A network of atmospheric research stations needs a sun-tracking sky radiometer. It measures direct sunlight and the much fainter sky around the sun, so that the researchers can work out aerosol and water vapour. The network builds the instruments for its own stations and compares their data, so repeatability matters more than price: this is a premium product, but it should not need large investments in tooling.

The instrument stands on a roof table and works unattended every day. It finds the sun, follows it, and scans the sky both around the horizon and through the zenith. When it rains it must protect its optics without help. Station staff must be able to change a fuse or the mains supply on site. Exposed metal must be earthed. It takes its orders from a station computer.

| Target or limit | Value |
|---|---|
| Yearly volume | 30 |
| Wavelengths | 315, 400, 500, 675, 870, 940, 1020 nm |
| Time to read all of them | at most 10 s |
| Full field of view | 0.8 to 1.2° |
| Azimuth travel from south | at least ±270° |
| Elevation travel | at least −50 to +140° |
| Slewing speed | at least 12°/s |
| Smallest pointing step | at most 0.005° |
| Pointing error on the sun | at most 0.1° |
| Mains | 230 V, at most 100 W |
| Data link | RS-232 |
| Space swept | within 1.0 m across and 1.0 m high |
| Mass without cables | at most 25 kg |
| Air temperature | −20 to +40 °C |
| Wind while measuring | 25 m/s |
| Table | up to 0.5° out of level; may be drilled for M6 bolts |

The designer's answer:

**One eye for seven wavelengths**

I start with the light path, because it sets the size of everything that carries it. A silica lens of 70 mm focal length over a 1.2 mm field stop sees 1.2/70 rad, or 0.98°. The sun is 0.53° wide, so in sharp focus its disc stays in view with up to 0.22° of pointing error. But at 1020 nm silica's longer focus and the filter put the image about 3.3 mm behind the stop. Through the 8 mm pupil that blurs the edge by 4 × 3.3/72 = 0.18 mm, or 0.15°, and leaves 0.07°, short of the allowed 0.1°. The pupil must shrink and the stop be refocused before release.

Seven photodiodes, each with its own tube and filter, would read all bands at once, but they would age apart and need seven aligned windows. I use one diode and a filter wheel. Eight places hold seven filters and a blind place for the dark reading. At 180°/s a full turn takes 2 s, which leaves 1 s at each place within the 10 s limit. A NEMA 11 stepper carries the wheel on its own shaft.

Stray light is the other risk. Five baffles with 14 mm holes stand in a 30 mm tube. At the front one, about 259 mm from the lens, the wanted beam has a radius of 4 + 259 × 0.6/70 = 6.2 mm, inside the hole's 7 mm. The 62 mm wheel and its cage fit a drawn aluminium barrel, 88.9 mm outside with a 3.2 mm wall. O-rings seal its caps and a desiccant plug dries it. A foil heater holds the detector's temperature; stainless rods slow the loss of heat to the front cap.

**Hanging the sensor beside the head**

A fork with a bearing on each side would carry the sensor evenly. But the barrel and its rear plugs reach 216 mm behind the elevation axis, so a fork would have to lift that axis well clear of the turntable. I hang the sensor on one side of a box head, 166 mm from the azimuth axis. Its rear plugs then pass at least 15 mm outside the service cover's corner.

The price is an overhung load. I estimate the sensor at 3.1 kg, or 30 N. Two 6006 bearings stand 27 mm apart, with 91.5 mm from the outer one to the sensor: the outer one takes 30 × 118.5/27 = 132 N, little for this size. Wave washers take the play out of both bearing pairs. The head is set off to the side away from the sensor, to offset some of its weight.

At 25 m/s the wind gives about 450 Pa with a drag factor of 1.2. On 0.033 m² of sensor that is 15 N, and 15 × 0.166 = 2.5 N m about the azimuth axis. In elevation, wind on the tubes gives about 1.1 N m; a centre of gravity 50 mm off the axis would add 1.5 N m. I rate both axes at 10 N m, which leaves room for seals and cables.

**Fine steps without slack**

A worm gear would hold its place, but its backlash would show at each reversal and grow with wear. I choose a 100:1 strain-wave reducer behind a 24:60 spur pair and a NEMA 23 stepper. That gives 400 half steps × 2.5 × 100 = 100,000 a turn, or 0.0036°. The spur pair's 0.08 mm of backlash, at 30 mm radius and divided by 100, is only 0.0015° at the axis.

At 0.9 A the motor gives 0.25 N m, so 62 N m after the gears before losses. I expect about 24 N m to remain at 15°/s, where the motor turns at 625 rpm.

The reducer and the spindle each have their own bearings and would fight if bolted together. An Oldham coupling with an acetal disc lets them sit 0.5 mm apart. Its grooves are 0.06 mm narrower than the tenons, so there is no play at 20 °C while the disc is new. An optical home sensor gives each axis its zero, and a pinhole over a four-element cell trims the pointing on the sun. Three push screws and three pull screws align that sensor with the main beam.

**More than a turn, with a harness in the middle**

A half-turn scan to each side of a sun that is itself 90° from south needs ±270°; I provide ±300°. A slip ring would allow endless turning, but would put wearing contacts in every supply and signal line. Instead, 22 cores rise through the hollow reducer in a fixed plastic liner and wind like a clock spring in a cup: 3.5 turns at mid-travel, 2.7 and 4.3 at the ends.

A fixed stop can't allow 600° of travel. The drive's finger therefore pushes a loose ring: with the ring centred, it moves freely for 168° to either side, then carries the ring for another 135° to a metal stop at 303°. The ring also opens a limit switch, set 1.5° beyond the range, which blocks pulses in that direction only. Elevation runs from −60 to +160°, so its ring is dowelled to the drive. At −60° the sensor looks down, which is its rain park; a heated rain detector on its own stand calls for it.

**Thirty a year**

The pedestal carries the azimuth bearings and encloses the drive and the supply behind a 140 × 200 mm service cover. Milling it from solid would waste most of the block. One sand-casting pattern pays at this volume, so it is A356 with 6 mm walls, fillets for the metal's flow and 1.2° of draft on the bay. Bearing bore, flange and bay face are machined.

Nothing else earns a mould or die. The head is a box of milled 6061 plates and laser-cut end plates. Shafts are turned from 303 stainless steel and ground at the journals and seals. The neck's skirt hangs 3 mm below the rim that carries the azimuth seal, so rain can't run straight onto its lip.

Three legs put the feet on a 195 mm radius, so the tipping edge lies only 97.5 mm from the axis. Weight resists with 19 × 9.81 × 0.0975 = 18 N m, and a 25 m/s wind can tip with about as much. Each leg therefore has a 6.6 mm hole for a bolt into the table.

**Building and reaching it**

The azimuth drive goes onto the base, then the pedestal with its finished spindle, then neck and head floor. The harness is wound at mid-travel before the elevation drive and roof close the head. The sensor is built separately: the detector block slides onto the beam before its board goes on. A pin locates the barrel in the cradle, and wing nuts release it. The supply and fuse sit directly behind the service cover. The drive behind them is a workshop job.

**Against the brief**

- Volume: these processes suit 30 a year; not costed.
- Wavelengths: met, seven filters. Reading time: 2 s of movement; the readings are to be tested.
- Field of view: met, 0.98° between the half-signal points. Its soft edge at 1020 nm awaits the smaller pupil and the new focus.
- Daily work, faint sky and comparable data: not shown. The harness and the coupling disc need a life test, stray light beside the sun must be measured, and every instrument calibrated against one reference.
- Travel: met, ±300° and −60 to +160°.
- Speed: 15°/s by calculation; to be tested under load.
- Step: met, 0.0036°.
- Pointing within 0.1°: to be tested. There is no encoder, so a lost step off the sun stays unnoticed until the next homing. Each sky scan must therefore end at the home sensors, and be dropped if the count is off.
- Mains: 3.2 A × 24 V = 77 W, about 90 W at 85% efficiency. The margin is thin, so it is to be tested with both axes, the filter motor and the heaters running.
- Data link: met, RS-232.
- Space: met, about 0.80 m across and 0.85 m high.
- Mass: met. My design figure is 19 kg; my sum of the groups is nearer 21 kg, so the first one goes on a scale.
- Temperature: to be tested. With likely tolerances the coupling loses its grip near 50 °C, and a head in the sun may approach that on a 40 °C day. At the tolerances' limits, 0.06 − 4 × 0.015 leaves no grip even at 20 °C, and acetal creeps. The disc needs narrower grooves or a plastic that expands less, to be worked out first.
- Wind: torque is covered; steadiness is to be tested, bolted down.
- Table: met. 0.5° needs up to 3 mm at one foot and leaves over 12 mm of thread in the leg.
- Fuse and supply: met by the layout. The fuse is in reach behind the service cover, and the sheet that carries the supply comes out there after four screws and its leads.
- Rain: the park and the seals are to be tested.
- Earthing: met by the layout, to be tested on each instrument. The head, the sensor and the rain detector's stand carry only 24 V, but a fault in the supply could put mains on them, so they are earthed from the base's stud like the pedestal and the service cover. One core of the harness goes to the head and on through the link lead to the sensor; the rain lead's fourth core goes to the stand. At 20 A the 2 A fuse blows within 0.3 s, which lets 20² × 0.3 = 120 A²s through. A core of 0.34 mm² copper stands (115 × 0.34)², or about 1,500 A²s. Paint and anodising stay off the seats, threads and screw faces that join the parts.

The free cable loop between head and sensor is my weakest spot. It needs slack at +160°, yet I expect its belly to clear the base's plugs by only about 10 mm, and it rubs on the pedestal at high angles. The leads' own jackets aren't made for that rubbing, so a 20 mm sleeve of woven polyester, the kind that guards hydraulic hoses, covers all three. I won't release it until real cable has proved both the sleeve and the clearance.

design.py (build123d, millimetres) builds the pieces and their assembly, and ends with product, the parts list, where each made piece names the folder of its shop programs. Its other words: bodies: what moves as one, the first standing still; joins: how the copies of a body hold; joints: a tree, each at 0 in the pose drawn; stops: copies that meet at the end of a range; couples: gears, screws, belts and cables; followers: pushed along until they touch; cables: drawn only; order: each copy with the way it comes from, and how far; show: about six seconds of the product at work; pushed: stays until it is moved on; bends: pressed aside as the other moves; yearly: how many are made in a year; spec: the ratings, loads, sizes and flows of such a product; drives: what moves each axis; tools: tool points with their payload; unit: two parts of one bought reducer or screw; tolerances: datums, sizes and fits that matter, by piece. Part 1 of 4:

FILE: design.py
"""Sun-tracking sky radiometer: a seven-band photometer on a two-axis stepper tracker."""
import math
from functools import cache

from build123d import *


# ---------------------------------------------------------------- axes
HEADING, ELEVATION = -46, 68  # the head's front from +x; the optical axis above the horizon
SOUTH, AZ_TRAVEL = 90, 300  # azimuth home, over the single leg, and the travel to each side
EL_LOW, EL_HIGH = -60, 160
EL_HOME, OVERRUN = (EL_LOW + EL_HIGH) / 2, 3  # the hard stops stand so far beyond both ranges
EL_X, EL_Z, SENSOR_Y = -7, 484, 166  # the elevation axis in the head, and the barrel's place along it

# ---------------------------------------------------------------- threads and fits
PITCH = {2: 0.4, 2.5: 0.45, 3: 0.5, 4: 0.7, 5: 0.8}
CLEAR = {2: 2.4, 2.5: 2.9, 3: 3.4, 4: 4.5, 5: 5.5}
SINK = {3: 6.2, 4: 8, 5: 9.5}  # counterbores
CAP_HEAD = {2: (3.8, 1.5), 2.5: (4.5, 2), 3: (5.5, 2.5), 4: (7, 3), 5: (8.5, 4)}  # ISO 4762: head, key
PAN_HEAD = {2: (4, 1.6), 2.5: (5, 2.1), 3: (5.6, 2.4), 4: (8, 3.1)}  # ISO 7045: head, height
LOCK_NUT = {3: (5.5, 2.4, 4), 4: (7, 3.2, 5)}  # ISO 10511: flats, hexagon, height
FINE, NUT_PITCH = 1, 1.5  # pitch of the optical and levelling threads; of the bearing nuts
PLAY, GRIP = 0.05, 0.01  # off the diameter of a spigot; on that of a bearing's journal, k5
SKIN, END_PLATE_T = 2, 3  # the service cover; the end plates, which span further between their screws
GASKET_T, GASKET_SET = 2, 1.3  # closed-cell sponge, free and squeezed down to the spacers in its screw holes
GASKET_SPACER = {3: (3.2, 5), 4: (4.3, 6)}  # bore, outside

# ---------------------------------------------------------------- base and legs
BASE_R, BASE_Z0, BASE_Z1, BASE_FLOOR = 104, 21, 55, 29
ROOM_R, SPIGOT_R, SPIGOT_H, BASE_GLAND = 79, 83, 3, (85.6, 1.6)
LEG_ANGLES, LEG_T, LEG_ROOT, LEG_W, LEG_CORNER = (90, 210, 330), 15, 83, 76, 7
LEG_TAPER = ((97, LEG_W / 2), (203, 17), (211, 10))
LEG_BOLTS = ((92, -18), (92, 18))
FOOT_R, FOOT_M, ANCHOR_R, ANCHOR_D = 195, 10, 163, 6.6
THUMB_R, THUMB_Z0, THUMB_Z1, FOOT_TOP, TOMMY_D = 19, 8, 15, 37, 3.2
LEVEL_AT, LEVEL_D, LEVEL_H, LEVEL_TAB_T, LEVEL_BOLTS = (135, 44), 22, 13, 3, ((129, 18), (141, 18))
PORT_ANGLES, PORT_R, PORT_Z = (249, 291, 10), 102.5, 40  # mains, data, rain sensor
PORT_D, PORT_FLANGE, PORT_PITCH, PORT_GASKET_T, PORT_GASKET_SET = 20.5, 30, 23, 1, 0.8
DRAIN_AT, DRAIN_M, DRAIN_PITCH = (0, -62), 12, 1.5
SOCKET_D, SOCKET_LIP, SOCKET_NOSE, SOCKET_NOSE_D, SOCKET_TAIL, PLUG_L = 20, 3, 10, 22, 12, 58

# ---------------------------------------------------------------- pedestal
PED_R, FLANGE_Z, FLANGE_BOLT_R, SHOULDER_Z, COLLAR_R, COLLAR_Z0, COLLAR_Z1 = 85, 62, 96, 286, 40, 298, 310
PED_WALL, BOSS_R, BOSS_Z, CAST_FILLET = PED_R - ROOM_R, 41, 217, 4
WEIR_R, WEIR_Z = 36.5, 314  # the rim that carries the seal up under the neck's skirt
BAY_W, BAY_H, BAY_Z, BAY_Y, BAY_RIM, BAY_DRAFT = 140, 200, 175, -92, 10, 1.2
COVER_BOLTS = [(x, y) for x in (-35, 35) for y in (-95, 95)] + [(x, y) for x in (-65, 65) for y in (-60, 0, 60)]

# ---------------------------------------------------------------- spindles
AZ_BEARING, AZ_SPAN, AZ_SEAT = (40, 68, 15), 60, 223  # 6008-2RS: centres apart, the lower one's seat
AZ_SEAL, AZ_CLIP, AZ_NUT = (45, 68, 8), (68, 71, 2.5), (40, 58, 9)  # DIN 3760 AS, DIN 472, KM8
AZ_TOP = AZ_SEAT + AZ_SPAN + AZ_BEARING[2]
EL_BEARING, EL_SPAN, EL_SEAT = (30, 55, 13), 27, 41  # 6006-2RS
EL_SEAL, EL_CLIP, EL_NUT = (35, 55, 8), (55, 58, 2), (30, 45, 7)  # DIN 3760 AS, DIN 472, KM6
EL_TOP = EL_SEAT + EL_SPAN + EL_BEARING[2]
SPRING_H, SPRING_T, SPRING_W, SPRING_PRESS = 2.5, 0.7, 4.2, 0.15  # a wave washer between the outer rings preloads each pair
AZ_WAVES, EL_WAVES = 4, 3
CABLE_BORE, STUB_D, STUB_Z = 16, 28, 27
KEY_W, KEY_H, KEY_L, KEY_SEAT, KEY_TURN = 8, 7, 16, 4, 90  # DIN 6885 for a 28 shaft; turned so that the service door shows the hub's screw
KEYWAY_W = KEY_W - 0.03  # P9: the key is driven in
AZ_SHAFT_TOP, NECK_BOLT_R, NECK_BOLT_Z, NECK_GLAND = 318, 16.5, 359, (10.6, 1.2)
ARM_Y, ARM_BOLT_R, ARM_PILOT, DOWEL_D, DOWEL_L, DOWEL_ANGLE = 104, 10.5, (10, 3), 5, 12, 45
RAIN_R, RAIN_Z0, RAIN_Z1, NECK_R = 40, 311, 319, 23.5
NECK_STEPS = ((40, 351), (53, 358))
NECK_PILOT_R, HEAD_BOLT_R, SKIRT_R, SKIRT_Z = 26, 35, WEIR_R + 1.5, WEIR_Z + 1
NOSE_R, NOSE_Y = 32, 92
CARTRIDGE_R, CARTRIDGE_T, CARTRIDGE_BOLT_R, CARTRIDGE_Y = 44, 7, 38, 37

# ---------------------------------------------------------------- the drive of either axis, z = 0 at the reducer's seat
AZ_DRIVE_Z, EL_DRIVE_Y = 167, -11
GEAR_RATIO, GEAR_OD, GEAR_FT, GEAR_PCD, GEAR_BODY, GEAR_DEPTH = 100, 84, 7, 74, 64, 28.5  # hollow strain wave unit, size 17
GEAR_OUT_Z, GEAR_OUT_D, GEAR_OUT_PCD, GEAR_PILOT = 20, 54, 40, (32, 3)
GEAR_IN_Z, GEAR_IN_D, GEAR_IN_PCD, GEAR_SHAFT, GEAR_BORE = -35.5, 32, 25.5, 24, 19
DRIVE_T, PILLAR_W = 8, 12
PILLARS = ((-45, -48), (50, -42), (50, 42), (-45, 48))
POSTS, POST_L = ((-30, -30), (28, -38), (28, 38), (-30, 30)), 45
MOTOR_PLATE_T, MOTOR_SLIDE = 4, 3
MOTOR_Z = -DRIVE_T - POST_L - MOTOR_PLATE_T
MODULE, BIG_TEETH, SMALL_TEETH, BACKLASH = 1, 60, 24, 0.04  # 400 half steps x 2.5 x 100 = 100 000 a turn; each gear's share of the backlash
BIG_Z0, BIG_Z1, BIG_FACE, BIG_HUB_R, SMALL_FACE, SMALL_HUB, SMALL_HUB_R = -44, -32.5, 6, 19, 7, 7.5, 7
MOTOR_X = MODULE * (BIG_TEETH + SMALL_TEETH) / 2
NEMA23 = dict(side=56.4, length=41, pitch=47.14, hole=5.1, front=5, rear=14, pilot=38.1, rise=1.6, shaft=6.35, reach=21, corner=4)
NEMA11 = dict(side=28, length=32, pitch=23, hole=2.5, front=6, rear=8, pilot=22, rise=2, shaft=5, reach=20, corner=2.5)
FLAG_T, FLAG_R, FINGER_W, FINGER_R = 3, 39.5, 10, 49
DISC_R, DISC_BORE, DISC_T, DISC_FLOAT = 38, 50, 10, 0.5  # an Oldham coupling: it takes 0.5 of offset and 0.3 degrees between reducer and spindle
TENON_W, TENON_H, TENON_GRIP = 12, 3.5, 0.06
TENON_BAND, TENON_LEAD = 0.015, 0.5  # plus or minus, on each flank of tenons and grooves; the chamfer on a groove's mouth
DISC_Z = GEAR_OUT_Z + FLAG_T
HUB_Z, HUB_TOP = DISC_Z + DISC_T + DISC_FLOAT, STUB_Z + KEY_L
HUB_BOSS_R, HUB_SLIT, HUB_BOLT_X, HUB_NOTCH, HUB_FILLET = 21, 1.5, -27, (-19.5, -9), 3.2
DECK_Z, DECK_T, DECK_R, DECK_BACK = 11, 3, 57, -48
DECK_POSTS = ((45.5, -23), (45.5, 23), (-16, 48.5), (-16, -48.5))
TRIP_T, TRIP_R, TRIP_WALL_R, TRIP_SKIRT, TRIP_PLAY, TRIP_FILLET = 5.5, 41, 36, 1.5, 0.1, 1.6
LOBE_R, LOBE_TOP, LOBE_FOOT = 46, 5.5, 18
DOG_R, DOG_H, DOG_ANGLE = (41.5, 45.5), 3.5, 12  # the finger meets the dog so far before the lobe's middle
TOOTH_R, TOOTH_ANGLE = 38, 8  # the ring's tooth runs in a notch of the deck, whose ends are the hard stops
TRIP_DOWEL, TRIP_DOWEL_AT = (4, 8), (36, 220)
TRIP_DOWEL_SEAT = 3.98  # the ISO 2338 m6 dowel is driven into the ring, so it can't creep out into the deck's notch
AZ_STOP, EL_STOP = AZ_TRAVEL + OVERRUN - (180 - DOG_ANGLE), EL_HIGH - EL_HOME + OVERRUN  # each ring's turn to either stop
LEAF_ANGLE, LEAF_PUSH, LEAF_T, LEAF_BEND = 16, 5, 0.3, 1.2  # the loose ring bends the leaf over its last degrees
LEAF_X, LEAF_Z, LEAF_FOOT, LEAF_BOLTS = (38, 60, 72), (2, 5.4), 9, ((63, 6), (69, 6))  # tip, root and end; the blade's edges
# Each switch slides in its slots and is set to open 1.5 degrees beyond the range; at the hard stop its roller is 0.7 further in, and still on the ramp.
SWITCH_R, SWITCH_SLIDE, SWITCH_LEAD, SWITCH_PITCH, SWITCH_T, NUT_PLATE = 59, 1, 2, 9.5, 6.4, (6, 16, 2)
AZ_SWITCH, EL_SWITCH = 180 + SWITCH_LEAD - AZ_STOP, 180 + SWITCH_LEAD - EL_STOP
SWITCH_HINGE, SWITCH_TAGS = (-8.6, 7.6, SWITCH_T / 2), (-8, 8, 0.8)  # common, closed and open contact
HOME_X, HOME_PITCH = 56.5, 19
CHASSIS_W, CHASSIS_T, CHASSIS_Z0, CHASSIS_Z1, CHASSIS_BOLT_Z = 108, 2.5, 88, 260, (95, 120)
CHASSIS_X = PILLARS[3][1]
CHASSIS_Y = PILLARS[3][0] - PILLAR_W / 2
SUPPLY, SUPPLY_Z, SUPPLY_PITCH, SUPPLY_STEP, TERMINAL_PITCH, TERMINAL_Y = (129, 97, 30), 194.5, (105, 77), 17, 9.5, -12.25
EARTH_STUD, TAG_T, SEAL_T, COVER_STUD, WELD_STUD = (-34, -36), 0.8, 1, (-42, 112), (4, 12, 5.5, 1)  # ISO 13918 PT: thread, length, flange
FILTER_AT, FILTER_PITCH, FUSE_AT, EARTH_AT = (13, 102), 50, (-24, 104), (-36, 112)
DRIVER, DRIVER_PITCH, DRIVER_LIFT, AZ_DRIVER_AT, EL_DRIVER_AT = (86, 55, 20), 79, 8, (0, 6), (10, -72)

# ---------------------------------------------------------------- head, x to the front, y to the sensor
HEAD_X0, HEAD_X1, HEAD_Y0, HEAD_Y1, HEAD_Z0, HEAD_Z1 = -119.5, 68.5, -114, 82, 374, 555
HEAD_L, HEAD_W, HEAD_H = HEAD_X1 - HEAD_X0, HEAD_Y1 - HEAD_Y0, HEAD_Z1 - HEAD_Z0
HEAD_X, HEAD_Y = (HEAD_X0 + HEAD_X1) / 2, (HEAD_Y0 + HEAD_Y1) / 2
WALL_T, LIP, RIM_T, ROOF_T, SILL, LAND, POCKET_R = 12, 2, 5, 8, 10, 14, 12
WALL_SKIN, ROOF_SKIN, GASKET_FOOT = 3, 4, 8
ROOF_BOLT_IN, CORD_D, CORD_IN, CORD_GROOVE = 6, 1.5, 10.5, (2, 1.2)  # a sealing cord runs inside the roof's screws
FLOOR_Z0, FLOOR_Z1 = 367, HEAD_Z0 + RIM_T
INNER_W = HEAD_W - 2 * LIP - 0.2
WALL_BOLT_IN, FLOOR_PITCH, ROOF_PITCH = (WALL_T + LIP) / 2, 68, 120
RIM_BOLTS = [(k * FLOOR_PITCH, s * (HEAD_W / 2 - WALL_BOLT_IN)) for s in (-1, 1) for k in (-1, 0, 1)]
SILL_BOLTS = [(s * (HEAD_L - SILL) / 2, k * FLOOR_PITCH) for s in (-1, 1) for k in (-1, 0, 1)]
ROOF_BOLTS = [(k * ROOF_PITCH / 2, s * (HEAD_W / 2 - ROOF_BOLT_IN)) for s in (-1, 1) for k in (-1, 1)]
END_IN, END_DROP, END_TOP = 5, 24.5, 4.5
END_BOLTS = [(s * (HEAD_W / 2 - END_IN), z) for s in (-1, 1) for z in (END_DROP, HEAD_H - END_DROP)] + [(0, HEAD_H - END_TOP)]
HEAD_PORTS = ((38, 449), (-13, 444), (3, 408))
CONTROLLER, CONTROLLER_AT, BOARD_T, BOARD_HOLE, BOARD_POST = (64, 150), (-76, -16), 1.6, 3.2, 6
CONTROLLER_BOLTS = [(x, y) for x in (-28, 28) for y in (-71, 0, 71)]
CONTROLLER_SOCKETS = {"elevation switches": (24, 53.4), "azimuth switches": (24, 29.2), "azimuth driver": (24, 11), "rain": (24, -11), "data": (24, -22.5),
                      "supply": (24, -33), "driver supply": (24, -44.5), "elevation driver": (12, 54), "sensor supply": (-21, 54), "sun": (-20, 19),
                      "sensor link": (-23, -15)}

# ---------------------------------------------------------------- the azimuth harness: up a liner that stands still, then wound like a clock spring
LINER_D, LINER_WALL, LINER_SLIT = 14, 1, 3
CUP_R, CUP_WALL, CUP_H, CUP_WAY, CUP_WAY_W, CUP_EARS, CUP_BOLT_R = 40, 2, 30, 45, 8, (0, 225), 45
CORE_D, CORE_COUNT, WRAP_R, WRAP_TURNS = 1.2, 22, (12, 35), 3.5  # at mid-travel; 2.7 and 4.3 at the ends, where the cup has room for 2.5 to 6.5
WRAP_START = SOUTH + CUP_WAY - 360 * WRAP_TURNS
CLIP_AT, CLIP_D, CLIP_W, CLIP_T, CLIP_BOLT = (-18, 48), 7, 10, 1.2, 11.5
HEAD_EARTH, CAP_EARTH = (27, 60), (-28, 0)  # earth screws in the head's floor and inside the sensor's rear cap

# ---------------------------------------------------------------- cradle and sensor, z along the optical axis, x to its underside
BARREL_R, BARREL_WALL, BARREL_Z0, BARREL_Z1 = 44.45, 3.2, -155, 81  # drawn tube, 3 1/2 inch
CAP_R, CAP_T, CAP_BOLT_IN, CAP_GROOVE, REAR_WEB, REAR_ROOM_R = 42, 14, 4, (40.4, 8.5, 2.65), 7, 36.5
CLAMP_T, CLAMP_GAP, CLAMP_SPLIT, STUD_Y, EAR_Y, EAR_T = 8, 32, 1, 59, 66, 10
ARM_T, ARM_L, ARM_BOLTS = 16, 33, ((18, -54), (28, -54))
BRIDGE_X, BRIDGE_T, BRIDGE_W, BRIDGE_BOLTS = 50, 8, 34, ((50, -10), (50, 10))
PIN_D, PIN_L, PIN_X = 6, 10, 41.5  # the barrel's pin enters the bridge, so the sensor seats one way and can't slide
PIN_SEAT = PIN_D + 0.03  # retaining compound holds the pin and seals the wall round it
REAR_PORTS, DRYER_X, DRYER_M = ((-5, -19), (-5, 19)), 26, 18
OPTIC_X, SUN_X = -22, 24
STEM_R, STEM_TOP, STEM_M, STEM_SOCKET, STEM_SET_Z, PURGE_Z = 20, 146, 24, 116, (123, 141), 85
TUBE_D, TUBE_WALL, BAFFLES, BAFFLE_L, BAFFLE_HOLE = 30, 1.5, 5, 44, 14
TUBE_TOP = STEM_SOCKET + BAFFLES * BAFFLE_L
WINDOW_D, WINDOW_T, WINDOW_Z, RING_M, RING_T, RING_PIN_R = 20, 2, 103, 22, 7, 8.8
RING_SLOT, GUTTER_R, GUTTER_Z, WEEP_D = (2, 1.5), 12.5, (104.5, 108), 3.2  # water on the window runs under the ring and out on the low side
LENS_D, LENS_Z, PUPIL_D, STOP_D, FOIL_T = 12.5, 77, 8, 1.2, 0.3  # f 70: the 1.2 stop gives a field of 1 degree
HOOD, HOOD_Z, SUN_HOOD = (TUBE_D, 34, 44), 320, (25, 30, 36)  # bore, outside, length
LUG_L, LUG_W, LUG_H, LUG_FILLET, HOOD_SLIT = 8, 9, 9, 6.5, 1.5
SUN_R, SUN_FOOT_TOP, SUN_M, SUN_BOLT_R, SUN_LEAD_Z, SUN_GLAND_M = 18, 103, 18, 15.2, 88, 8
SUN_FOOT_Z, JACK_L, JACK_THREAD = BARREL_Z1 + 0.5, 25, 8  # three screws push and three pull: they tilt the sun sensor by a degree onto the beam
SUN_CELL, SUN_CELL_Z, SUN_FLANGE, SUN_TOP, SUN_BORE, PINHOLE_D = (13.9, 12.4, 5), 92, (168, 172), 184, 13, 2
ROD_L, ROD_R, CAGE_R, CAGE_T, CAGE_WAY = 75, 35.5, 39, 4, (16, -25.5, 9)
CAGE_Z, LEAD_BUSH = BARREL_Z1 - CAP_T - ROD_L, (2.7, 4.5, CAGE_T)
BLOCK, BLOCK_X, BLOCK_BOLTS, DIODE, THERMISTOR_AT = (20, 18, 13.5), -24, ((-30, -5), (-30, 5)), (9.1, 8.1, 4.1), (-17, 6)
WHEEL_R, WHEEL_Z, WHEEL_T, WHEEL_HUB, WHEEL_SET_Z, WHEEL_BOLT_R = 31, 7, 5, (7, 12), 0, 10
BANDS, FILTER_D, FILTER_T, FILTER_CLEAR, RETAINER_T = (315, 400, 500, 675, 870, 940, 1020), 12.5, 3.5, 10, 0.5
FILTER_ANGLES = [180 + 45 * k for k in range(len(BANDS))]  # the eighth place is blind, for the dark reading
INDEX_R, INDEX_ANGLE, INDEX_BOLT, INDEX_D, HEATER_AT, CUT_OUT_AT = 28, 22.5, (33.7, 8), 2.6, (0, 22), (-2, -24)
SENSOR_BOARD_R, BOARD_POST_R, BOARD_POST_L, SHIELD_POST_L, SHIELD_T, SHIELD_HOLE = 38, 33, 50, 25, 1, 11
SENSOR_SOCKETS = {"supply": (-2, 28), "link": (-15, 22)}
CAGE_SOCKETS = {"photodiode": (-22, 0), "thermistor": (-13, -27), "heater": (12, 27), "index": (18, 17), "motor": (27, 2)}  # on the board's underside
CAN_AT, CAN_W, CAN_H, CAN_WALL, CAN_HOLE = (-15.5, -3.5), 30.4, 11, 0.2, 5
SENSOR_BOARD_Z = CAGE_Z - CAGE_T - BOARD_POST_L
SHIELD_Z = SENSOR_BOARD_Z - BOARD_T - SHIELD_POST_L
FOAM_T, FOAM_Z = 2, (-60, 60)

# ---------------------------------------------------------------- rain sensor
RAIN_AT, RAIN_TURN, RAIN_TILT, RAIN_BOX, RAIN_GRID, RAIN_PITCH = (-200, 238), 5, 22, (70, 46, 12), (54, 30), (62, 38)
STAND_W, STAND_T, STAND_BEND, STAND_H, STAND_FOOT, STAND_ARM = 50, 1.5, 2, 24, 105, 88
STAND_BOLTS = ((95, -15), (95, 15))  # for two M5 screws into the table

UP, DOWN = (Align.CENTER, Align.CENTER, Align.MIN), (Align.CENTER, Align.CENTER, Align.MAX)


# ================================================================ features
def polar(r, angle):
    return r * math.cos(math.radians(angle)), r * math.sin(math.radians(angle))


def circle_of(r, count, start=0):
    return [polar(r, start + 360 * k / count) for k in range(count)]


def square_of(a, b=None):
    return [(x * a / 2, y * (b or a) / 2) for x, y in ((-1, -1), (1, -1), (1, 1), (-1, 1))]


def at(points, z, down=False):
    """Places on a level, with z up or down."""
    return [Pos(x, y, z) * Rot(180 * down, 0, 0) for x, y in points]


def radial(r, angle, z):
    """A place on a cylinder, with z outward and y up."""
    return Rot(0, 0, angle) * Plane.YZ.location * Pos(0, z, r)


def chamfered(points):
    """The corners (r, z) of a turned section; a third number is a chamfer there."""
    out = []
    for before, p, after in zip([points[-1], *points], points, [*points[1:], points[0]]):
        ends = (before, after) if len(p) > 2 else ()
        out += [tuple(p[i] + (q[i] - p[i]) * p[2] / math.dist(p[:2], q[:2]) for i in (0, 1)) for q in ends] or [p]
    return out


def section(points):
    with BuildSketch(Plane.XZ) as half:
        Polygon(*chamfered(points), align=None)
    return half.sketch


def outline(points, plane=Plane.XY):
    """A polygon; a third number is a corner's radius."""
    with BuildSketch(plane) as shape:
        Polygon(*[p[:2] for p in points], align=None)
        for x, y, r in (p for p in points if len(p) > 2):
            fillet(shape.vertices().sort_by_distance((x, y, 0))[0], r)
    return shape.sketch


def sector(r, start, end):
    with BuildSketch() as shape:
        with BuildLine():
            arc = CenterArc((0, 0), r, start, end - start)
            Polyline(arc @ 1, (0, 0), arc @ 0)
        make_face()
    return shape.sketch


def corners_at(sketch, r):
    """Where a straight edge meets the circle of that radius."""
    return sketch.edges().filter_by(GeomType.LINE).vertices().filter_by(lambda v: abs(math.hypot(v.X, v.Y) - r) < 0.01)


def mirrored(half):
    return [*[(p[0], -p[1], *p[2:]) for p in half], *half[::-1]]


def drill(places, d, depth):
    with Locations(*places):
        Cylinder(d / 2, depth, align=DOWN, mode=Mode.SUBTRACT)


def tap(places, m, depth):
    """A blind thread, drilled two pitches deeper."""
    drill(places, m, depth)
    drill(places, m - PITCH[m], depth + 2 * PITCH[m])


def counterbore(places, m, sunk, depth):
    drill(places, CLEAR[m], depth)
    drill(places, SINK[m], sunk)


# ================================================================ base
BASE_SECTION = [(0, BASE_Z0), (BASE_R, BASE_Z0, 1), (BASE_R, BASE_Z1, 0.5), (BASE_GLAND[0], BASE_Z1), (BASE_GLAND[0], BASE_Z1 - BASE_GLAND[1]),
                (SPIGOT_R, BASE_Z1 - BASE_GLAND[1], 0.3), (SPIGOT_R, BASE_Z1 - SPIGOT_H - 1), (ROOM_R, BASE_Z1 - SPIGOT_H - 1), (ROOM_R, BASE_FLOOR),
                (0, BASE_FLOOR)]
LEGS = [Rot(0, 0, a) * Pos(0, 0, BASE_Z0) for a in LEG_ANGLES]
PORTS = [radial(PORT_R, a, PORT_Z) for a in PORT_ANGLES]
AZ = Pos(0, 0, AZ_DRIVE_Z) * Rot(0, 0, SOUTH)
FLANGE_BOLTS = [polar(FLANGE_BOLT_R, a) for a in LEG_ANGLES]
DRIVER_BOLTS = ((-DRIVER_PITCH / 2, 0), (DRIVER_PITCH / 2, 0))
LEVEL_TAB_L = LEVEL_AT[1] - LEVEL_BOLTS[0][1] - 4
LEVEL_TAB_AT = (LEVEL_AT[0], LEVEL_AT[1] - LEVEL_TAB_L / 2)


def make_base():
    with BuildPart() as base:
        revolve(section(BASE_SECTION), Axis.Z)
        with BuildSketch(*LEGS):  # pockets for the legs
            with Locations((LEG_ROOT + LEG_W / 2, 0)):
                RectangleRounded(LEG_W, LEG_W + 0.3, LEG_CORNER - 0.5)
        extrude(amount=LEG_T, mode=Mode.SUBTRACT)
        tap([leg * p for leg in LEGS for p in at(LEG_BOLTS, LEG_T, True)], 5, 12)
        with Locations(*PORTS):  # flats for the receptacles
            Box(BASE_R, BASE_R, 5, align=UP, mode=Mode.SUBTRACT)
        drill(PORTS, PORT_D, PORT_R - ROOM_R + 2)
        tap([port * p for port in PORTS for p in at(square_of(PORT_PITCH), 0)], 3, 7)
        tap(at(FLANGE_BOLTS, BASE_Z1), 5, 11)
        drill([AZ * p for p in at(PILLARS, BASE_FLOOR - AZ_DRIVE_Z)], CLEAR[5], BASE_FLOOR - BASE_Z0)
        drill(at([EARTH_STUD], BASE_FLOOR), 4, BASE_FLOOR - BASE_Z0)
        drill(at([DRAIN_AT], BASE_FLOOR), DRAIN_M, BASE_FLOOR - BASE_Z0)
        tap([Pos(*AZ_DRIVER_AT) * p for p in at(DRIVER_BOLTS, BASE_FLOOR)], 3, 5)
    return base.part


def make_leg():
    with BuildPart() as leg:
        extrude(outline(mirrored([(LEG_ROOT, LEG_W / 2, LEG_CORNER), *LEG_TAPER])), LEG_T)
        counterbore(at(LEG_BOLTS, 0, True), 5, 5.5, LEG_T)
        drill([Pos(FOOT_R, 0, LEG_T)], FOOT_M, LEG_T)
        drill([Pos(ANCHOR_R, 0, LEG_T)], ANCHOR_D, LEG_T)
        tap(at(LEVEL_BOLTS, 0, True), 3, 6)
    return leg.part


FOOT_SECTION = [(0, 0), (0.6, 0), (3, 4), (3, THUMB_Z0), (THUMB_R, THUMB_Z0, 0.6), (THUMB_R, THUMB_Z1, 0.6), (4.2, THUMB_Z1), (4.2, THUMB_Z1 + 2),
                (FOOT_M / 2, THUMB_Z1 + 2), (FOOT_M / 2, FOOT_TOP, 0.8), (0, FOOT_TOP)]


def make_levelling_screw():
    with BuildPart() as foot:
        revolve(section(FOOT_SECTION), Axis.Z)
        drill([radial(THUMB_R, 0, (THUMB_Z0 + THUMB_Z1) / 2)], TOMMY_D, 8)  # for a tommy bar
    return foot.part


def make_level_tab():
    with BuildPart() as tab:
        with BuildSketch():
            SlotCenterToCenter(LEVEL_TAB_L, LEVEL_D + 2, rotation=90)
        extrude(amount=LEVEL_TAB_T)
        drill([Pos(-LEVEL_TAB_AT[0], -LEVEL_TAB_AT[1]) * p for p in at(LEVEL_BOLTS, LEVEL_TAB_T)], CLEAR[3], LEVEL_TAB_T)
    return tab.part


# ================================================================ pedestal
BAY = Plane.XZ.location * Pos(0, BAY_Z, -BAY_Y)  # the bay's face, z outward
PED_FOOT = [(SPIGOT_R - 0.4, BASE_Z1 - SPIGOT_H), (SPIGOT_R - PLAY / 2, BASE_Z1 - SPIGOT_H + 0.4), (SPIGOT_R - PLAY / 2, BASE_Z1), (BASE_R, BASE_Z1)]
PED_OUTSIDE = [(PED_R, SHOULDER_Z, 2), (COLLAR_R + 1, COLLAR_Z0, CAST_FILLET), (COLLAR_R, WEIR_Z)]
PED_WEIR = [(WEIR_R, WEIR_Z), (WEIR_R, COLLAR_Z1), (COLLAR_R + 1, COLLAR_Z1 - 1)]  # the collar's top falls outward
PED_INSIDE = [(BOSS_R, BOSS_Z, 2), (BOSS_R, COLLAR_Z0 - PED_WALL - 1, CAST_FILLET), (ROOM_R, SHOULDER_Z - PED_WALL + 1, CAST_FILLET)]
PED_BORE = [(AZ_BEARING[1] / 2 - 3, BOSS_Z), (AZ_BEARING[1] / 2 - 3, AZ_SEAT), (AZ_BEARING[1] / 2, AZ_SEAT), (AZ_BEARING[1] / 2, AZ_TOP),
            (AZ_CLIP[1] / 2, AZ_TOP),
            (AZ_CLIP[1] / 2, AZ_TOP + AZ_CLIP[2] + 0.15), (AZ_BEARING[1] / 2, AZ_TOP + AZ_CLIP[2] + 0.15), (AZ_BEARING[1] / 2, WEIR_Z, 0.8)]


def column(proud=0):
    """The round column with its bay, which is drafted from its face and blends in."""
    grow = 2 * proud * math.tan(math.radians(BAY_DRAFT))
    with BuildPart() as body:
        revolve(outline([(0, FLANGE_Z), (PED_R, FLANGE_Z), *PED_OUTSIDE, (0, WEIR_Z)], Plane.XZ), Axis.Z)
        with BuildSketch(BAY * Pos(0, 0, proud)):
            RectangleRounded(BAY_W - grow, BAY_H - grow, 3)
        extrude(amount=BAY_Y + 30 - proud, taper=-BAY_DRAFT)
        fillet(body.edges(Select.NEW), 2.5)
    return body.part


def bay_opening(proud=0):
    with BuildPart() as opening:
        with BuildSketch(BAY * Pos(0, 0, proud)):
            RectangleRounded(BAY_W - 2 * BAY_RIM, BAY_H - 2 * BAY_RIM, CAST_FILLET)
        extrude(amount=BAY_Y + 46 - proud)
    return opening.part


def make_pedestal():
    foot = BASE_Z1 - SPIGOT_H
    with BuildPart() as pedestal:
        revolve(outline([(0, foot), *PED_FOOT, (BASE_R, FLANGE_Z, 1), (PED_R, FLANGE_Z, CAST_FILLET), (PED_R, FLANGE_Z + 5), (0, FLANGE_Z + 5)], Plane.XZ),
                Axis.Z)
        add(column())
        revolve(outline([(0, foot), (0, BOSS_Z), *PED_INSIDE, (ROOM_R, foot)], Plane.XZ), Axis.Z, mode=Mode.SUBTRACT)
        add(bay_opening(), mode=Mode.SUBTRACT)
        revolve(section([(0, BOSS_Z), *PED_BORE, *PED_WEIR, (COLLAR_R + 1, WEIR_Z + 1), (0, WEIR_Z + 1)]), Axis.Z, mode=Mode.SUBTRACT)
        drill(at(FLANGE_BOLTS, FLANGE_Z), CLEAR[5], FLANGE_Z - BASE_Z1)
        tap([BAY * p for p in at(COVER_BOLTS, 0)], 4, 8.5)
    return pedestal.part


def make_service_cover():
    with BuildPart() as cover:
        with BuildSketch():
            RectangleRounded(BAY_W, BAY_H, 3)
        extrude(amount=SKIN)
        drill(at(COVER_BOLTS, SKIN), CLEAR[4], SKIN)
    return cover.part


def make_service_gasket():
    with BuildPart() as gasket:
        with BuildSketch():
            RectangleRounded(BAY_W, BAY_H, 3)
            RectangleRounded(BAY_W - 2 * BAY_RIM, BAY_H - 2 * BAY_RIM, CAST_FILLET, mode=Mode.SUBTRACT)
        extrude(amount=GASKET_T)
        drill(at(COVER_BOLTS, GASKET_T), GASKET_SPACER[4][1], GASKET_T)
    return gasket.part


AZ_PILLAR_L, PILLAR_THREAD = AZ_DRIVE_Z - DRIVE_T - BASE_FLOOR, 15


def make_azimuth_pillar():
    with BuildPart() as pillar:
        Box(PILLAR_W, PILLAR_W, AZ_PILLAR_L, align=UP)
        tap([Pos(0, 0, AZ_PILLAR_L), Rot(180, 0, 0)], 5, PILLAR_THREAD)
        drill([radial(PILLAR_W / 2, 180, z - BASE_FLOOR) for z in CHASSIS_BOLT_Z], 4, PILLAR_W)
    return pillar.part


CHASSIS = Plane.XZ.location * Pos(0, 0, -CHASSIS_Y)  # its back, z toward the service cover
CHASSIS_BOLTS = [(s * CHASSIS_X, z) for s in (-1, 1) for z in CHASSIS_BOLT_Z]
SUPPLY_BOLTS = [(x, SUPPLY_Z + y) for x, y in square_of(*SUPPLY_PITCH[::-1])]
FILTER_BOLTS = [(FILTER_AT[0] + s * FILTER_PITCH / 2, FILTER_AT[1]) for s in (-1, 1)]


def make_chassis():
    with BuildPart() as chassis:
        with BuildSketch():
            with Locations((0, (CHASSIS_Z0 + CHASSIS_Z1) / 2)):
                RectangleRounded(CHASSIS_W, CHASSIS_Z1 - CHASSIS_Z0, 4)
        extrude(amount=CHASSIS_T)
        drill(at([*CHASSIS_BOLTS, EARTH_AT], CHASSIS_T), CLEAR[4], CHASSIS_T)
        drill(at([*SUPPLY_BOLTS, *FILTER_BOLTS, FUSE_AT], CHASSIS_T), CLEAR[3], CHASSIS_T)
    return chassis.part


# ================================================================ spindles
def shaft_steps(end, seat, bearing, nut, top, seal):
    """From the keyed end: the stub, the nut's thread and its relief, two ground journals with a relief after each, the seal's ground track."""
    r, stub, thread, wide = bearing[0] / 2, STUB_D / 2 - 0.01, seat - nut[2] - 1, bearing[2]
    shoulder, journal, relief = [(r - 1, thread)] if r > stub + 2 else [], r + GRIP / 2, r - 0.3
    return [(stub, end, 0.8), (stub, thread), *shoulder, (r, thread + 1), (r, seat - 2), (r - 1.15, seat - 2), (r - 1.15, seat + 1), (journal, seat + 1),
            (journal, seat + wide), (relief, seat + wide), (relief, top - wide), (journal, top - wide), (journal, top - 1.5), (relief, top - 1.5),
            (relief, top), (seal[0] / 2, top, 0.8)]


AZ_SHAFT_SECTION = [(CABLE_BORE / 2, AZ_DRIVE_Z + STUB_Z, 0.5), *shaft_steps(AZ_DRIVE_Z + STUB_Z, AZ_SEAT, AZ_BEARING, AZ_NUT, AZ_TOP, AZ_SEAL),
                    (AZ_SEAL[0] / 2, AZ_SHAFT_TOP, 0.5), (NECK_GLAND[0], AZ_SHAFT_TOP), (NECK_GLAND[0], AZ_SHAFT_TOP - NECK_GLAND[1]),
                    (CABLE_BORE / 2, AZ_SHAFT_TOP - NECK_GLAND[1])]
EL_SHAFT_SECTION = [(0, EL_DRIVE_Y + STUB_Z), *shaft_steps(EL_DRIVE_Y + STUB_Z, EL_SEAT, EL_BEARING, EL_NUT, EL_TOP, EL_SEAL), (EL_SEAL[0] / 2, ARM_Y - 5, 0.5),
                    (CLAMP_GAP / 2 - 0.5, ARM_Y - 5), (CLAMP_GAP / 2 - 0.5, ARM_Y, 0.3),
                    ((ARM_PILOT[0] - PLAY) / 2, ARM_Y), ((ARM_PILOT[0] - PLAY) / 2, ARM_Y + ARM_PILOT[1], 0.5), (0, ARM_Y + ARM_PILOT[1])]
NECK_BOLTS = circle_of(NECK_BOLT_R, 4, 45)
ARM_TURN = EL_HOME + KEY_TURN  # from the key to the cradle's arm


def make_azimuth_shaft():
    with BuildPart() as shaft:
        revolve(section(AZ_SHAFT_SECTION), Axis.Z)
        with BuildSketch(radial(STUB_D / 2 - KEY_SEAT, 0, AZ_DRIVE_Z + STUB_Z)):  # DIN 6885 keyway, open at the end
            SlotOverall(2 * KEY_L, KEYWAY_W, rotation=90)
        extrude(amount=KEY_H, mode=Mode.SUBTRACT)
        tap([Rot(0, 0, -KEY_TURN) * p for p in at(NECK_BOLTS, AZ_SHAFT_TOP)], 5, 10.5)
    return shaft.part


def make_elevation_shaft():
    with BuildPart() as shaft:
        revolve(section(EL_SHAFT_SECTION), Axis.Z)
        with BuildSketch(radial(STUB_D / 2 - KEY_SEAT, 0, EL_DRIVE_Y + STUB_Z)):  # DIN 6885 keyway, open at the end
            SlotOverall(2 * KEY_L, KEYWAY_W, rotation=90)
        extrude(amount=KEY_H, mode=Mode.SUBTRACT)
        tap(at(circle_of(ARM_BOLT_R, 4, -ARM_TURN), ARM_Y), 4, 10)
        drill(at([polar(ARM_BOLT_R, DOWEL_ANGLE - ARM_TURN)], ARM_Y), DOWEL_D, DOWEL_L / 2)
    return shaft.part


def spacer_section(bearing, span, inner=False):
    """The nut clamps the inner rings on their sleeve; the outer spacer leaves room for the wave washer."""
    r, length = (bearing[0] / 2 + 2.4, span - bearing[2]) if inner else (bearing[1] / 2 - 0.1, span - bearing[2] - SPRING_H)
    return [(r - 2.3, 0, 0.3), (r, 0, 0.3), (r, length, 0.3), (r - 2.3, length, 0.3)]


def turned(points):
    with BuildPart() as piece:
        revolve(section(points), Axis.Z)
    return piece.part


def make_azimuth_spacer():
    return turned(spacer_section(AZ_BEARING, AZ_SPAN))


def make_azimuth_sleeve():
    return turned(spacer_section(AZ_BEARING, AZ_SPAN, True))


def make_elevation_spacer():
    return turned(spacer_section(EL_BEARING, EL_SPAN))


def make_elevation_sleeve():
    return turned(spacer_section(EL_BEARING, EL_SPAN, True))


NECK_SECTION = [(SKIRT_R, RAIN_Z0), (RAIN_R, RAIN_Z0, 0.4), (RAIN_R, RAIN_Z1), (NECK_R, RAIN_Z1), (NECK_R, NECK_STEPS[0][1]), NECK_STEPS[0],
                (NECK_STEPS[0][0], NECK_STEPS[1][1]), (*NECK_STEPS[1], 0.5), (NECK_STEPS[1][0], FLOOR_Z0, 0.5), (NECK_PILOT_R - PLAY / 2, FLOOR_Z0),
                (NECK_PILOT_R - PLAY / 2, FLOOR_Z0 + 3, 0.5), (CABLE_BORE / 2, FLOOR_Z0 + 3, 1), (CABLE_BORE / 2, AZ_SHAFT_TOP),
                ((AZ_SEAL[0] + PLAY) / 2, AZ_SHAFT_TOP), ((AZ_SEAL[0] + PLAY) / 2, SKIRT_Z, 0.4), (SKIRT_R, SKIRT_Z)]
HEAD_BOLTS = circle_of(HEAD_BOLT_R, 6, 30)


def make_neck():
    with BuildPart() as neck:
        revolve(section(NECK_SECTION), Axis.Z)
        counterbore(at(NECK_BOLTS, FLOOR_Z0 + 3), 5, FLOOR_Z0 + 3 - NECK_BOLT_Z, FLOOR_Z0 + 3 - AZ_SHAFT_TOP)
        tap(at(HEAD_BOLTS, FLOOR_Z0), 5, 11)
    return neck.part


WALL_Y = HEAD_Y1 - WALL_T  # the bearing wall's inner face
NOSE_GROOVE = (NOSE_R - 1.6, WALL_Y + 4, 2.65)
CARTRIDGE_SECTION = [(EL_BEARING[1] / 2 - 3, CARTRIDGE_Y), (NOSE_R, CARTRIDGE_Y, 0.5), (NOSE_R, WALL_Y - CARTRIDGE_T), (CARTRIDGE_R, WALL_Y - CARTRIDGE_T, 0.5),
                     (CARTRIDGE_R, WALL_Y, 0.5),
                     (NOSE_R - PLAY / 2, WALL_Y), (NOSE_R - PLAY / 2, NOSE_GROOVE[1]), NOSE_GROOVE[:2], (NOSE_GROOVE[0], sum(NOSE_GROOVE[1:])),
                     (NOSE_R - PLAY / 2, sum(NOSE_GROOVE[1:])),
                     (NOSE_R - PLAY / 2, NOSE_Y, 1), (EL_BEARING[1] / 2, NOSE_Y, 0.6), (EL_BEARING[1] / 2, EL_TOP + EL_CLIP[2] + 0.15),
                     (EL_CLIP[1] / 2, EL_TOP + EL_CLIP[2] + 0.15),
                     (EL_CLIP[1] / 2, EL_TOP), (EL_BEARING[1] / 2, EL_TOP), (EL_BEARING[1] / 2, EL_SEAT), (EL_BEARING[1] / 2 - 3, EL_SEAT)]
CARTRIDGE_BOLTS = circle_of(CARTRIDGE_BOLT_R, 4)


def make_cartridge():
    with BuildPart() as cartridge:
        revolve(section(CARTRIDGE_SECTION), Axis.Z)
        drill(at(CARTRIDGE_BOLTS, WALL_Y), CLEAR[4], CARTRIDGE_T)
    return cartridge.part


EL_PILLAR_L, EL_PILLAR_STUD = WALL_Y - EL_DRIVE_Y, 13  # what a pillar takes of its steel stud


def make_elevation_pillar():
    with BuildPart() as pillar:
        with BuildSketch():
            RegularPolygon(PILLAR_W / 2, 6, major_radius=False)
        extrude(amount=EL_PILLAR_L)
        tap([Pos(0, 0, EL_PILLAR_L), Rot(180, 0, 0)], 5, PILLAR_THREAD)
    return pillar.part


# ================================================================ the drive, twice the same
GEAR_BOLTS, OUTPUT_BOLTS, INPUT_BOLTS = circle_of(GEAR_PCD / 2, 12), circle_of(GEAR_OUT_PCD / 2, 12), circle_of(GEAR_IN_PCD / 2, 6)
MOTOR_BOLTS = [(MOTOR_X + x, y) for x, y in square_of(NEMA23["pitch"])]
HOME_BOLTS = ((HOME_X, -HOME_PITCH / 2), (HOME_X, HOME_PITCH / 2))
DECK_TOP = DECK_Z + DECK_T


def make_drive_plate():
    (x0, y0), (x1, y1), edge = PILLARS[3], PILLARS[2], PILLAR_W / 2
    with BuildPart() as plate:
        extrude(outline(mirrored([(x0 - edge, y0 + edge, edge), (x1 - 20, y0 + edge, edge), (x1 + edge, y1 + edge, edge)])), -DRIVE_T)
        drill([Pos()], GEAR_BODY + PLAY, DRIVE_T)
        drill(at(GEAR_BOLTS, 0), 3, DRIVE_T)
        drill(at(POSTS, 0), 4, DRIVE_T)
        drill(at(DECK_POSTS, 0), 5, DRIVE_T)
        drill(at(PILLARS, 0), CLEAR[5], DRIVE_T)
    return plate.part


def make_motor_plate():
    (x0, y0), (x1, y1), side = POSTS[3], POSTS[2], NEMA23["side"] / 2 + 2
    with BuildPart() as plate:
        extrude(outline(mirrored([(x0 - 7, y0 + 7, 7), (x1 + 7, y1 + 8, 7), (x1 + 7, side, 3), (MOTOR_X + side + 1, side, 6)])), MOTOR_PLATE_T)
        with BuildSketch():  # the motor slides to set the mesh, and comes out with its pinion on
            with Locations((MOTOR_X, 0)):
                SlotCenterToCenter(MOTOR_SLIDE, NEMA23["pilot"] + 0.4)
            with Locations(*MOTOR_BOLTS):
                SlotCenterToCenter(MOTOR_SLIDE, CLEAR[4])
        extrude(amount=MOTOR_PLATE_T, mode=Mode.SUBTRACT)
        drill(at(POSTS, MOTOR_PLATE_T), CLEAR[4], MOTOR_PLATE_T)
        drill([Pos(0, 0, MOTOR_PLATE_T)], LINER_D + 0.2, MOTOR_PLATE_T)
    return plate.part


LINER_L, LINER_SLIT_L = FLOOR_Z1 + CUP_H - AZ_DRIVE_Z - MOTOR_Z, CUP_H - CUP_WALL + LINER_SLIT / 2


def make_cable_liner():  # keeps the harness off both turning shafts; its cores leave by the slit, and are laced to it there
    with BuildPart() as liner:
        Cylinder(LINER_D / 2, LINER_L, align=UP)
        Hole(LINER_D / 2 - LINER_WALL)
        with BuildSketch(radial(0, 0, LINER_L)):
            SlotOverall(2 * LINER_SLIT_L, LINER_SLIT, rotation=90)
        extrude(amount=LINER_D, mode=Mode.SUBTRACT)
    return liner.part


def gear_teeth(teeth, z):
    """Involute teeth of 20 degrees, the first on +x."""
    pitch = teeth * MODULE / 2
    base, root, tip = pitch * math.cos(math.radians(20)), pitch - 1.25 * MODULE, pitch + MODULE
    roll = lambda r: math.degrees(math.tan(math.acos(base / r)) - math.acos(base / r))
    half = math.degrees((math.pi * MODULE / 2 - BACKLASH) / (2 * pitch)) + roll(pitch)
    left, right = ([polar(r, s * (half - roll(r))) for r in (max(base, root), pitch, tip)] for s in (1, -1))
    with BuildSketch() as tooth:
        with BuildLine():
            ThreePointArc(*right)
            ThreePointArc(right[2], (tip, 0), left[2])
            ThreePointArc(*left[::-1])
            Polyline(left[0], polar(root - MODULE, half), polar(root - MODULE, -half), right[0])
        make_face()
    with BuildSketch(Plane.XY.offset(z)) as rim:
        Circle(root)
        with PolarLocations(0, teeth):
            add(tooth.sketch)
    return rim.sketch


def make_reducer_gear():
    with BuildPart() as gear:
        extrude(gear_teeth(BIG_TEETH, BIG_Z0), BIG_FACE)
        with Locations((0, 0, BIG_Z0)):
            Cylinder(BIG_HUB_R, BIG_Z1 - BIG_Z0, align=UP)
        drill([Pos(0, 0, BIG_Z1)], GEAR_IN_D + PLAY, BIG_Z1 - GEAR_IN_Z)
        drill([Pos(0, 0, BIG_Z1)], GEAR_BORE, BIG_Z1 - BIG_Z0)
        drill(at(INPUT_BOLTS, GEAR_IN_Z), CLEAR[3], GEAR_IN_Z - BIG_Z0)
    return gear.part


PINION_BORE, PINION_SET = NEMA23["shaft"] + 0.02, radial(SMALL_HUB_R, 270, SMALL_HUB / 2)


def make_motor_pinion():
    with BuildPart() as pinion:
        Cylinder(SMALL_HUB_R, SMALL_HUB, align=UP)
        extrude(gear_teeth(SMALL_TEETH, SMALL_HUB), SMALL_FACE)
        Hole(PINION_BORE / 2)
        drill([PINION_SET], 3, SMALL_HUB_R - 1)  # onto the shaft's flat
    return pinion.part


def flange_plan():
    with BuildSketch() as plan:
        Circle(FLAG_R)
        Rectangle(FINGER_R, FINGER_W, align=(Align.MIN, Align.CENTER))
        fillet(corners_at(plan, FLAG_R), TRIP_FILLET)
    return plan.sketch


def flange_tenons():
    with BuildSketch() as bar:
        Circle(DISC_R)
        Rectangle(TENON_W, 3 * DISC_R, mode=Mode.INTERSECT)
    return bar.sketch


def make_coupling_flange():  # centred in the reducer's output; its finger cuts the home beam and drives the trip ring
    with BuildPart() as flange:
        with BuildSketch(Plane.XY.offset(GEAR_OUT_Z)):
            add(flange_plan())
        extrude(amount=FLAG_T)
        with Locations((0, 0, GEAR_OUT_Z)):
            Cylinder(GEAR_PILOT[0] / 2 - 0.01, GEAR_PILOT[1] - 0.5, align=DOWN)
        with BuildSketch(Plane.XY.offset(DISC_Z)):
            add(flange_tenons())
            Circle(DISC_BORE / 2, mode=Mode.SUBTRACT)
        extrude(amount=TENON_H)
        Hole(GEAR_SHAFT / 2 + 1)
        drill(at(OUTPUT_BOLTS, DISC_Z), CLEAR[3], FLAG_T)
        drill(at([polar(*TRIP_DOWEL_AT)], DISC_Z), TRIP_DOWEL[0], FLAG_T)
    return flange.part


DISC_SECTION = [(DISC_BORE / 2, 0, 0.3), (DISC_R, 0, 0.3), (DISC_R, DISC_T, 0.3), (DISC_BORE / 2, DISC_T, 0.3)]
DISC_GROOVE = (TENON_W - TENON_GRIP, TENON_H + DISC_FLOAT)

def make_coupling_disc():
    half, deep = DISC_GROOVE[0] / 2, DISC_GROOVE[1]
    groove = mirrored([(0, half + TENON_LEAD), (TENON_LEAD, half), (deep, half)])
    with BuildPart() as disc:
        revolve(section(DISC_SECTION), Axis.Z)
        for across in (Plane.ZX, Plane((0, 0, DISC_T), (0, 0, -1), (1, 0, 0))):
            extrude(outline(groove, across), 2 * DISC_R, both=True, mode=Mode.SUBTRACT)
    return disc.part


HUB_SECTION = [(STUB_D / 2, STUB_Z), (HUB_BOSS_R, STUB_Z, 0.5), (HUB_BOSS_R, HUB_Z - TENON_H), (DISC_R, HUB_Z - TENON_H, 0.3), (DISC_R, HUB_TOP, 0.5),
               (STUB_D / 2, HUB_TOP, 0.8)]
HUB_KEYWAY, HUB_BOLT = STUB_D / 2 + 3.3, Pos(HUB_BOLT_X, HUB_NOTCH[1], (HUB_Z + HUB_TOP) / 2) * Rot(90, 0, 0)


def hub_tenons():
    with BuildSketch() as plan:
        Circle(HUB_BOSS_R)
        Rectangle(TENON_W, 2 * DISC_R + 2)
        fillet(corners_at(plan, HUB_BOSS_R), HUB_FILLET)
    return plan.sketch


def hub_plan():
    with BuildSketch() as plan:
        Circle(DISC_R)
        with Locations(HUB_NOTCH):  # room for the screw's head
            RectangleRounded(DISC_R, DISC_R, HUB_FILLET, align=(Align.MAX, Align.MAX), mode=Mode.SUBTRACT)
    return plan.sketch


def make_coupling_hub():  # keyed, and slit so that its screw clamps it on the stub
    with BuildPart() as hub:
        revolve(section(HUB_SECTION), Axis.Z)
        with BuildSketch(Plane.XY.offset(HUB_Z)):
            Circle(2 * DISC_R)
            add(hub_tenons(), mode=Mode.SUBTRACT)
        extrude(amount=-TENON_H, mode=Mode.SUBTRACT)
        extrude(hub_plan(), HUB_TOP, mode=Mode.INTERSECT)
        Box(HUB_KEYWAY, KEY_W, HUB_TOP, align=(Align.MIN, Align.CENTER, Align.MIN), mode=Mode.SUBTRACT)
        Box(DISC_R, HUB_SLIT, HUB_TOP, align=(Align.MAX, Align.CENTER, Align.MIN), mode=Mode.SUBTRACT)
        drill([HUB_BOLT], CLEAR[5], -HUB_NOTCH[1])
        tap([HUB_BOLT], 5, 26)
    return hub.part


def trip_plan(skirt):
    """The ring with its lobe; above the skirt, only the arc whose ends meet the leaf has the full radius."""
    with BuildSketch() as plan:
        Circle(TRIP_R if skirt else TRIP_WALL_R)
        if not skirt:
            add(sector(TRIP_R, LEAF_ANGLE - LEAF_PUSH + AZ_STOP, LEAF_ANGLE + LEAF_PUSH - AZ_STOP + 360))
            fillet(corners_at(plan, TRIP_WALL_R), TRIP_FILLET)
        with BuildLine():
            top = CenterArc((0, 0), LOBE_R, 180 - LOBE_TOP, 2 * LOBE_TOP)
            Polyline(top @ 1, polar(TRIP_R, 180 + LOBE_FOOT), (0, 0), polar(TRIP_R, 180 - LOBE_FOOT), top @ 0)
        make_face()
        fillet(corners_at(plan, TRIP_R).sort_by(Axis.X)[:2], 4 * TRIP_FILLET)
    return plan.sketch


def trip_dog():
    with BuildSketch() as dog:
        add(sector(DOG_R[1], 180 - DOG_ANGLE, 180 + DOG_ANGLE))
        Circle(DOG_R[0], mode=Mode.SUBTRACT)
        with Locations(Rot(0, 0, 180 - DOG_ANGLE), Rot(0, 0, 180 + DOG_ANGLE)):  # its flanks lie flat on the finger
            Rectangle(FINGER_R, FINGER_W, align=(Align.MIN, Align.CENTER), mode=Mode.SUBTRACT)
    return dog.sketch


def trip_tooth():
    return sector(TOOTH_R, 180 - TOOTH_ANGLE, 180 + TOOTH_ANGLE)


def make_trip_ring():  # loose and greased in azimuth, where it takes up a turn of lost motion; dowelled to the flange in elevation
    with BuildPart() as ring:
        extrude(trip_plan(True), TRIP_SKIRT)
        extrude(trip_plan(False), TRIP_T, dir=(0, 0, 1))
        extrude(trip_dog(), TRIP_T + DOG_H, dir=(0, 0, 1))
        extrude(trip_tooth(), DECK_T, dir=(0, 0, -1))
        Hole(GEAR_BODY / 2 + TRIP_PLAY)
        drill(at([polar(*TRIP_DOWEL_AT)], TRIP_T), TRIP_DOWEL_SEAT, TRIP_T)
    return ring.part


def make_return_leaf():  # pushes the loose ring back off either switch
    (tip, root, end), (low, top), half = LEAF_X, LEAF_Z, LEAF_T / 2
    with BuildPart() as leaf:
        extrude(outline([(LEAF_FOOT, 0), (LEAF_FOOT, LEAF_T), (half, LEAF_T, LEAF_BEND), (half, top), (-half, top), (-half, 0, LEAF_BEND + LEAF_T)], Plane.YZ),
                end, dir=(1, 0, 0))
        Box(2 * root, 3 * LEAF_FOOT, low, align=UP, mode=Mode.SUBTRACT)
        Box(2 * tip, LEAF_FOOT, top, align=UP, mode=Mode.SUBTRACT)
        drill(at(LEAF_BOLTS, LEAF_T), CLEAR[2.5], LEAF_T)
    return leaf.part


def switch_places(angle):
    """Both limit switches, rollers toward the axis and hinges toward the coming lobe."""
    return [Rot(0, 0, s * angle) * Pos(SWITCH_R, 0, DECK_TOP + SWITCH_T / 2) * Rot(0, 0, 90) * Rot(0, 180 * (s > 0), 0) * Pos(0, 0, -SWITCH_T / 2)
            for s in (-1, 1)]


def switch_bolts(angle, z, sides=(-1, 1)):
    return [Rot(0, 0, s * angle) * Pos(SWITCH_R, k * SWITCH_PITCH / 2, z) for s in (-1, 1) for k in sides]


def switch_deck(stop, angle, leaf):
    turn = Rot(0, 0, LEAF_ANGLE)
    with BuildPart() as deck:
        with BuildSketch():
            Circle(DECK_R)
            with Locations(*[Rot(0, 0, a) * Pos(DECK_R, 0) for a in (-angle, 0, angle)]):
                RectangleRounded(18, 30, 3)
            if leaf:
                with Locations(turn * Pos(LEAF_X[2] + 2, 2)):
                    RectangleRounded(24, 20, 3, align=(Align.MAX, Align.CENTER))
            with Locations((DECK_BACK - DECK_R / 2, 0)):
                Rectangle(DECK_R, 2 * DECK_R, mode=Mode.SUBTRACT)
            Circle(GEAR_BODY / 2 + 0.5, mode=Mode.SUBTRACT)
            add(sector(TOOTH_R + 0.6, 180 - stop - TOOTH_ANGLE, 180 + stop + TOOTH_ANGLE), mode=Mode.SUBTRACT)
            with Locations(*switch_bolts(angle, 0)):
                SlotOverall(2 * SWITCH_SLIDE + 2.2, DECK_T, mode=Mode.SUBTRACT)
        extrude(amount=DECK_T)
        drill(at(DECK_POSTS, DECK_T), CLEAR[5], DECK_T)
        drill(at(HOME_BOLTS, DECK_T) + [turn * p for p in at(LEAF_BOLTS, DECK_T) if leaf], 2.5, DECK_T)
    return deck.part


def make_azimuth_deck():
    return switch_deck(AZ_STOP, AZ_SWITCH, leaf=True)


def make_elevation_deck():
    return switch_deck(EL_STOP, EL_SWITCH, leaf=False)


def make_switch_nut_plate():
    with BuildPart() as plate:
        with BuildSketch():
            RectangleRounded(*NUT_PLATE[:2], 1)
        extrude(amount=NUT_PLATE[2])
        drill(at([(0, -SWITCH_PITCH / 2), (0, SWITCH_PITCH / 2)], NUT_PLATE[2]), 2, NUT_PLATE[2])
    return plate.part


# ================================================================ head
CUP_BOLTS, CLIP = [polar(CUP_BOLT_R, a) for a in CUP_EARS], Pos(*CLIP_AT, FLOOR_Z1) * Rot(0, 0, 90)


def make_head_floor():
    middle = Pos(HEAD_X, HEAD_Y)
    with BuildPart() as floor:
        with Locations(middle * Pos(0, 0, HEAD_Z0)):
            Box(HEAD_L, INNER_W, RIM_T, align=UP)
        with BuildSketch(middle * Pos(0, 0, FLOOR_Z0)):
            RectangleRounded(HEAD_L - 2 * SILL - 2, HEAD_W - 2 * LAND, 3)
        extrude(amount=HEAD_Z0 - FLOOR_Z0)
        drill(at([(0, 0)], FLOOR_Z0, True), 2 * NECK_PILOT_R, 3.5)
        drill([Pos(0, 0, FLOOR_Z1)], CABLE_BORE + 4, FLOOR_Z1 - FLOOR_Z0)
        counterbore(at(HEAD_BOLTS, FLOOR_Z1), 5, 5.5, FLOOR_Z1 - FLOOR_Z0)
        drill([middle * p for p in at(RIM_BOLTS + SILL_BOLTS, FLOOR_Z1)], CLEAR[4], RIM_T)
        tap([Pos(*EL_DRIVER_AT) * p for p in at(DRIVER_BOLTS, FLOOR_Z1)], 3, 7)
        tap([Pos(*CONTROLLER_AT) * p for p in at(CONTROLLER_BOLTS, FLOOR_Z1)], 3, 7)
        tap(at(CUP_BOLTS, FLOOR_Z1), 3, 7)
        tap([CLIP * Pos(CLIP_BOLT, 0)], 4, 8.6)
        tap(at([HEAD_EARTH], FLOOR_Z1), 4, 9.4)
    return floor.part


def make_harness_cup():  # turns with the head round the wound harness, and steadies the liner's top
    with BuildPart() as cup:
        Cylinder(CUP_R, CUP_H, align=UP)
        with BuildSketch():
            with Locations(*[Rot(0, 0, a) * Pos(CUP_R, 0) for a in CUP_EARS]):
                SlotCenterToCenter(2 * (CUP_BOLT_R - CUP_R), 9)
        extrude(amount=CUP_WALL)
        drill([Pos(0, 0, CUP_H)], 2 * (CUP_R - CUP_WALL), CUP_H - CUP_WALL)
        with Locations(Rot(0, 0, CUP_WAY) * Pos(CUP_R, 0, CUP_WALL)):
            Box(4 * CUP_WALL, CUP_WAY_W, CUP_H, align=UP, mode=Mode.SUBTRACT)
        fillet(cup.edges(Select.LAST).filter_by(Axis.Z), 0.4 * CUP_WALL)
        Hole(LINER_D / 2 + 0.5)
        drill(at(CUP_BOLTS, CUP_WALL), CLEAR[3], CUP_WALL)
    return cup.part


def side_wall():
    """Lying on its outer face, y up from its lower edge; floor and roof sit in rebates behind its lips."""
    top = HEAD_H - ROOF_T
    with BuildPart() as wall:
        Box(HEAD_L, HEAD_H, LIP, align=(Align.CENTER, Align.MIN, Align.MIN))
        with Locations((0, RIM_T, 0)):
            Box(HEAD_L, top - RIM_T, WALL_T, align=(Align.CENTER, Align.MIN, Align.MIN))
        tap([Pos(x, RIM_T, WALL_BOLT_IN) * Rot(90, 0, 0) for x, _ in RIM_BOLTS[:3]], 4, 8.5)
        tap([Pos(x, top, ROOF_BOLT_IN) * Rot(-90, 0, 0) for x, _ in ROOF_BOLTS[:2]], 4, 9.5)
        tap([Pos(s * HEAD_L / 2, y, END_IN) * Rot(0, 90 * s, 0) for s in (-1, 1) for _, y in END_BOLTS[:2]], 3, 8)
    return wall.part


WALL_AXIS = (EL_X - HEAD_X, EL_Z - HEAD_Z0)  # the elevation axis on the bearing wall
WALL_POCKET = (HEAD_L - 2 * LAND, HEAD_H - 3 * LAND)
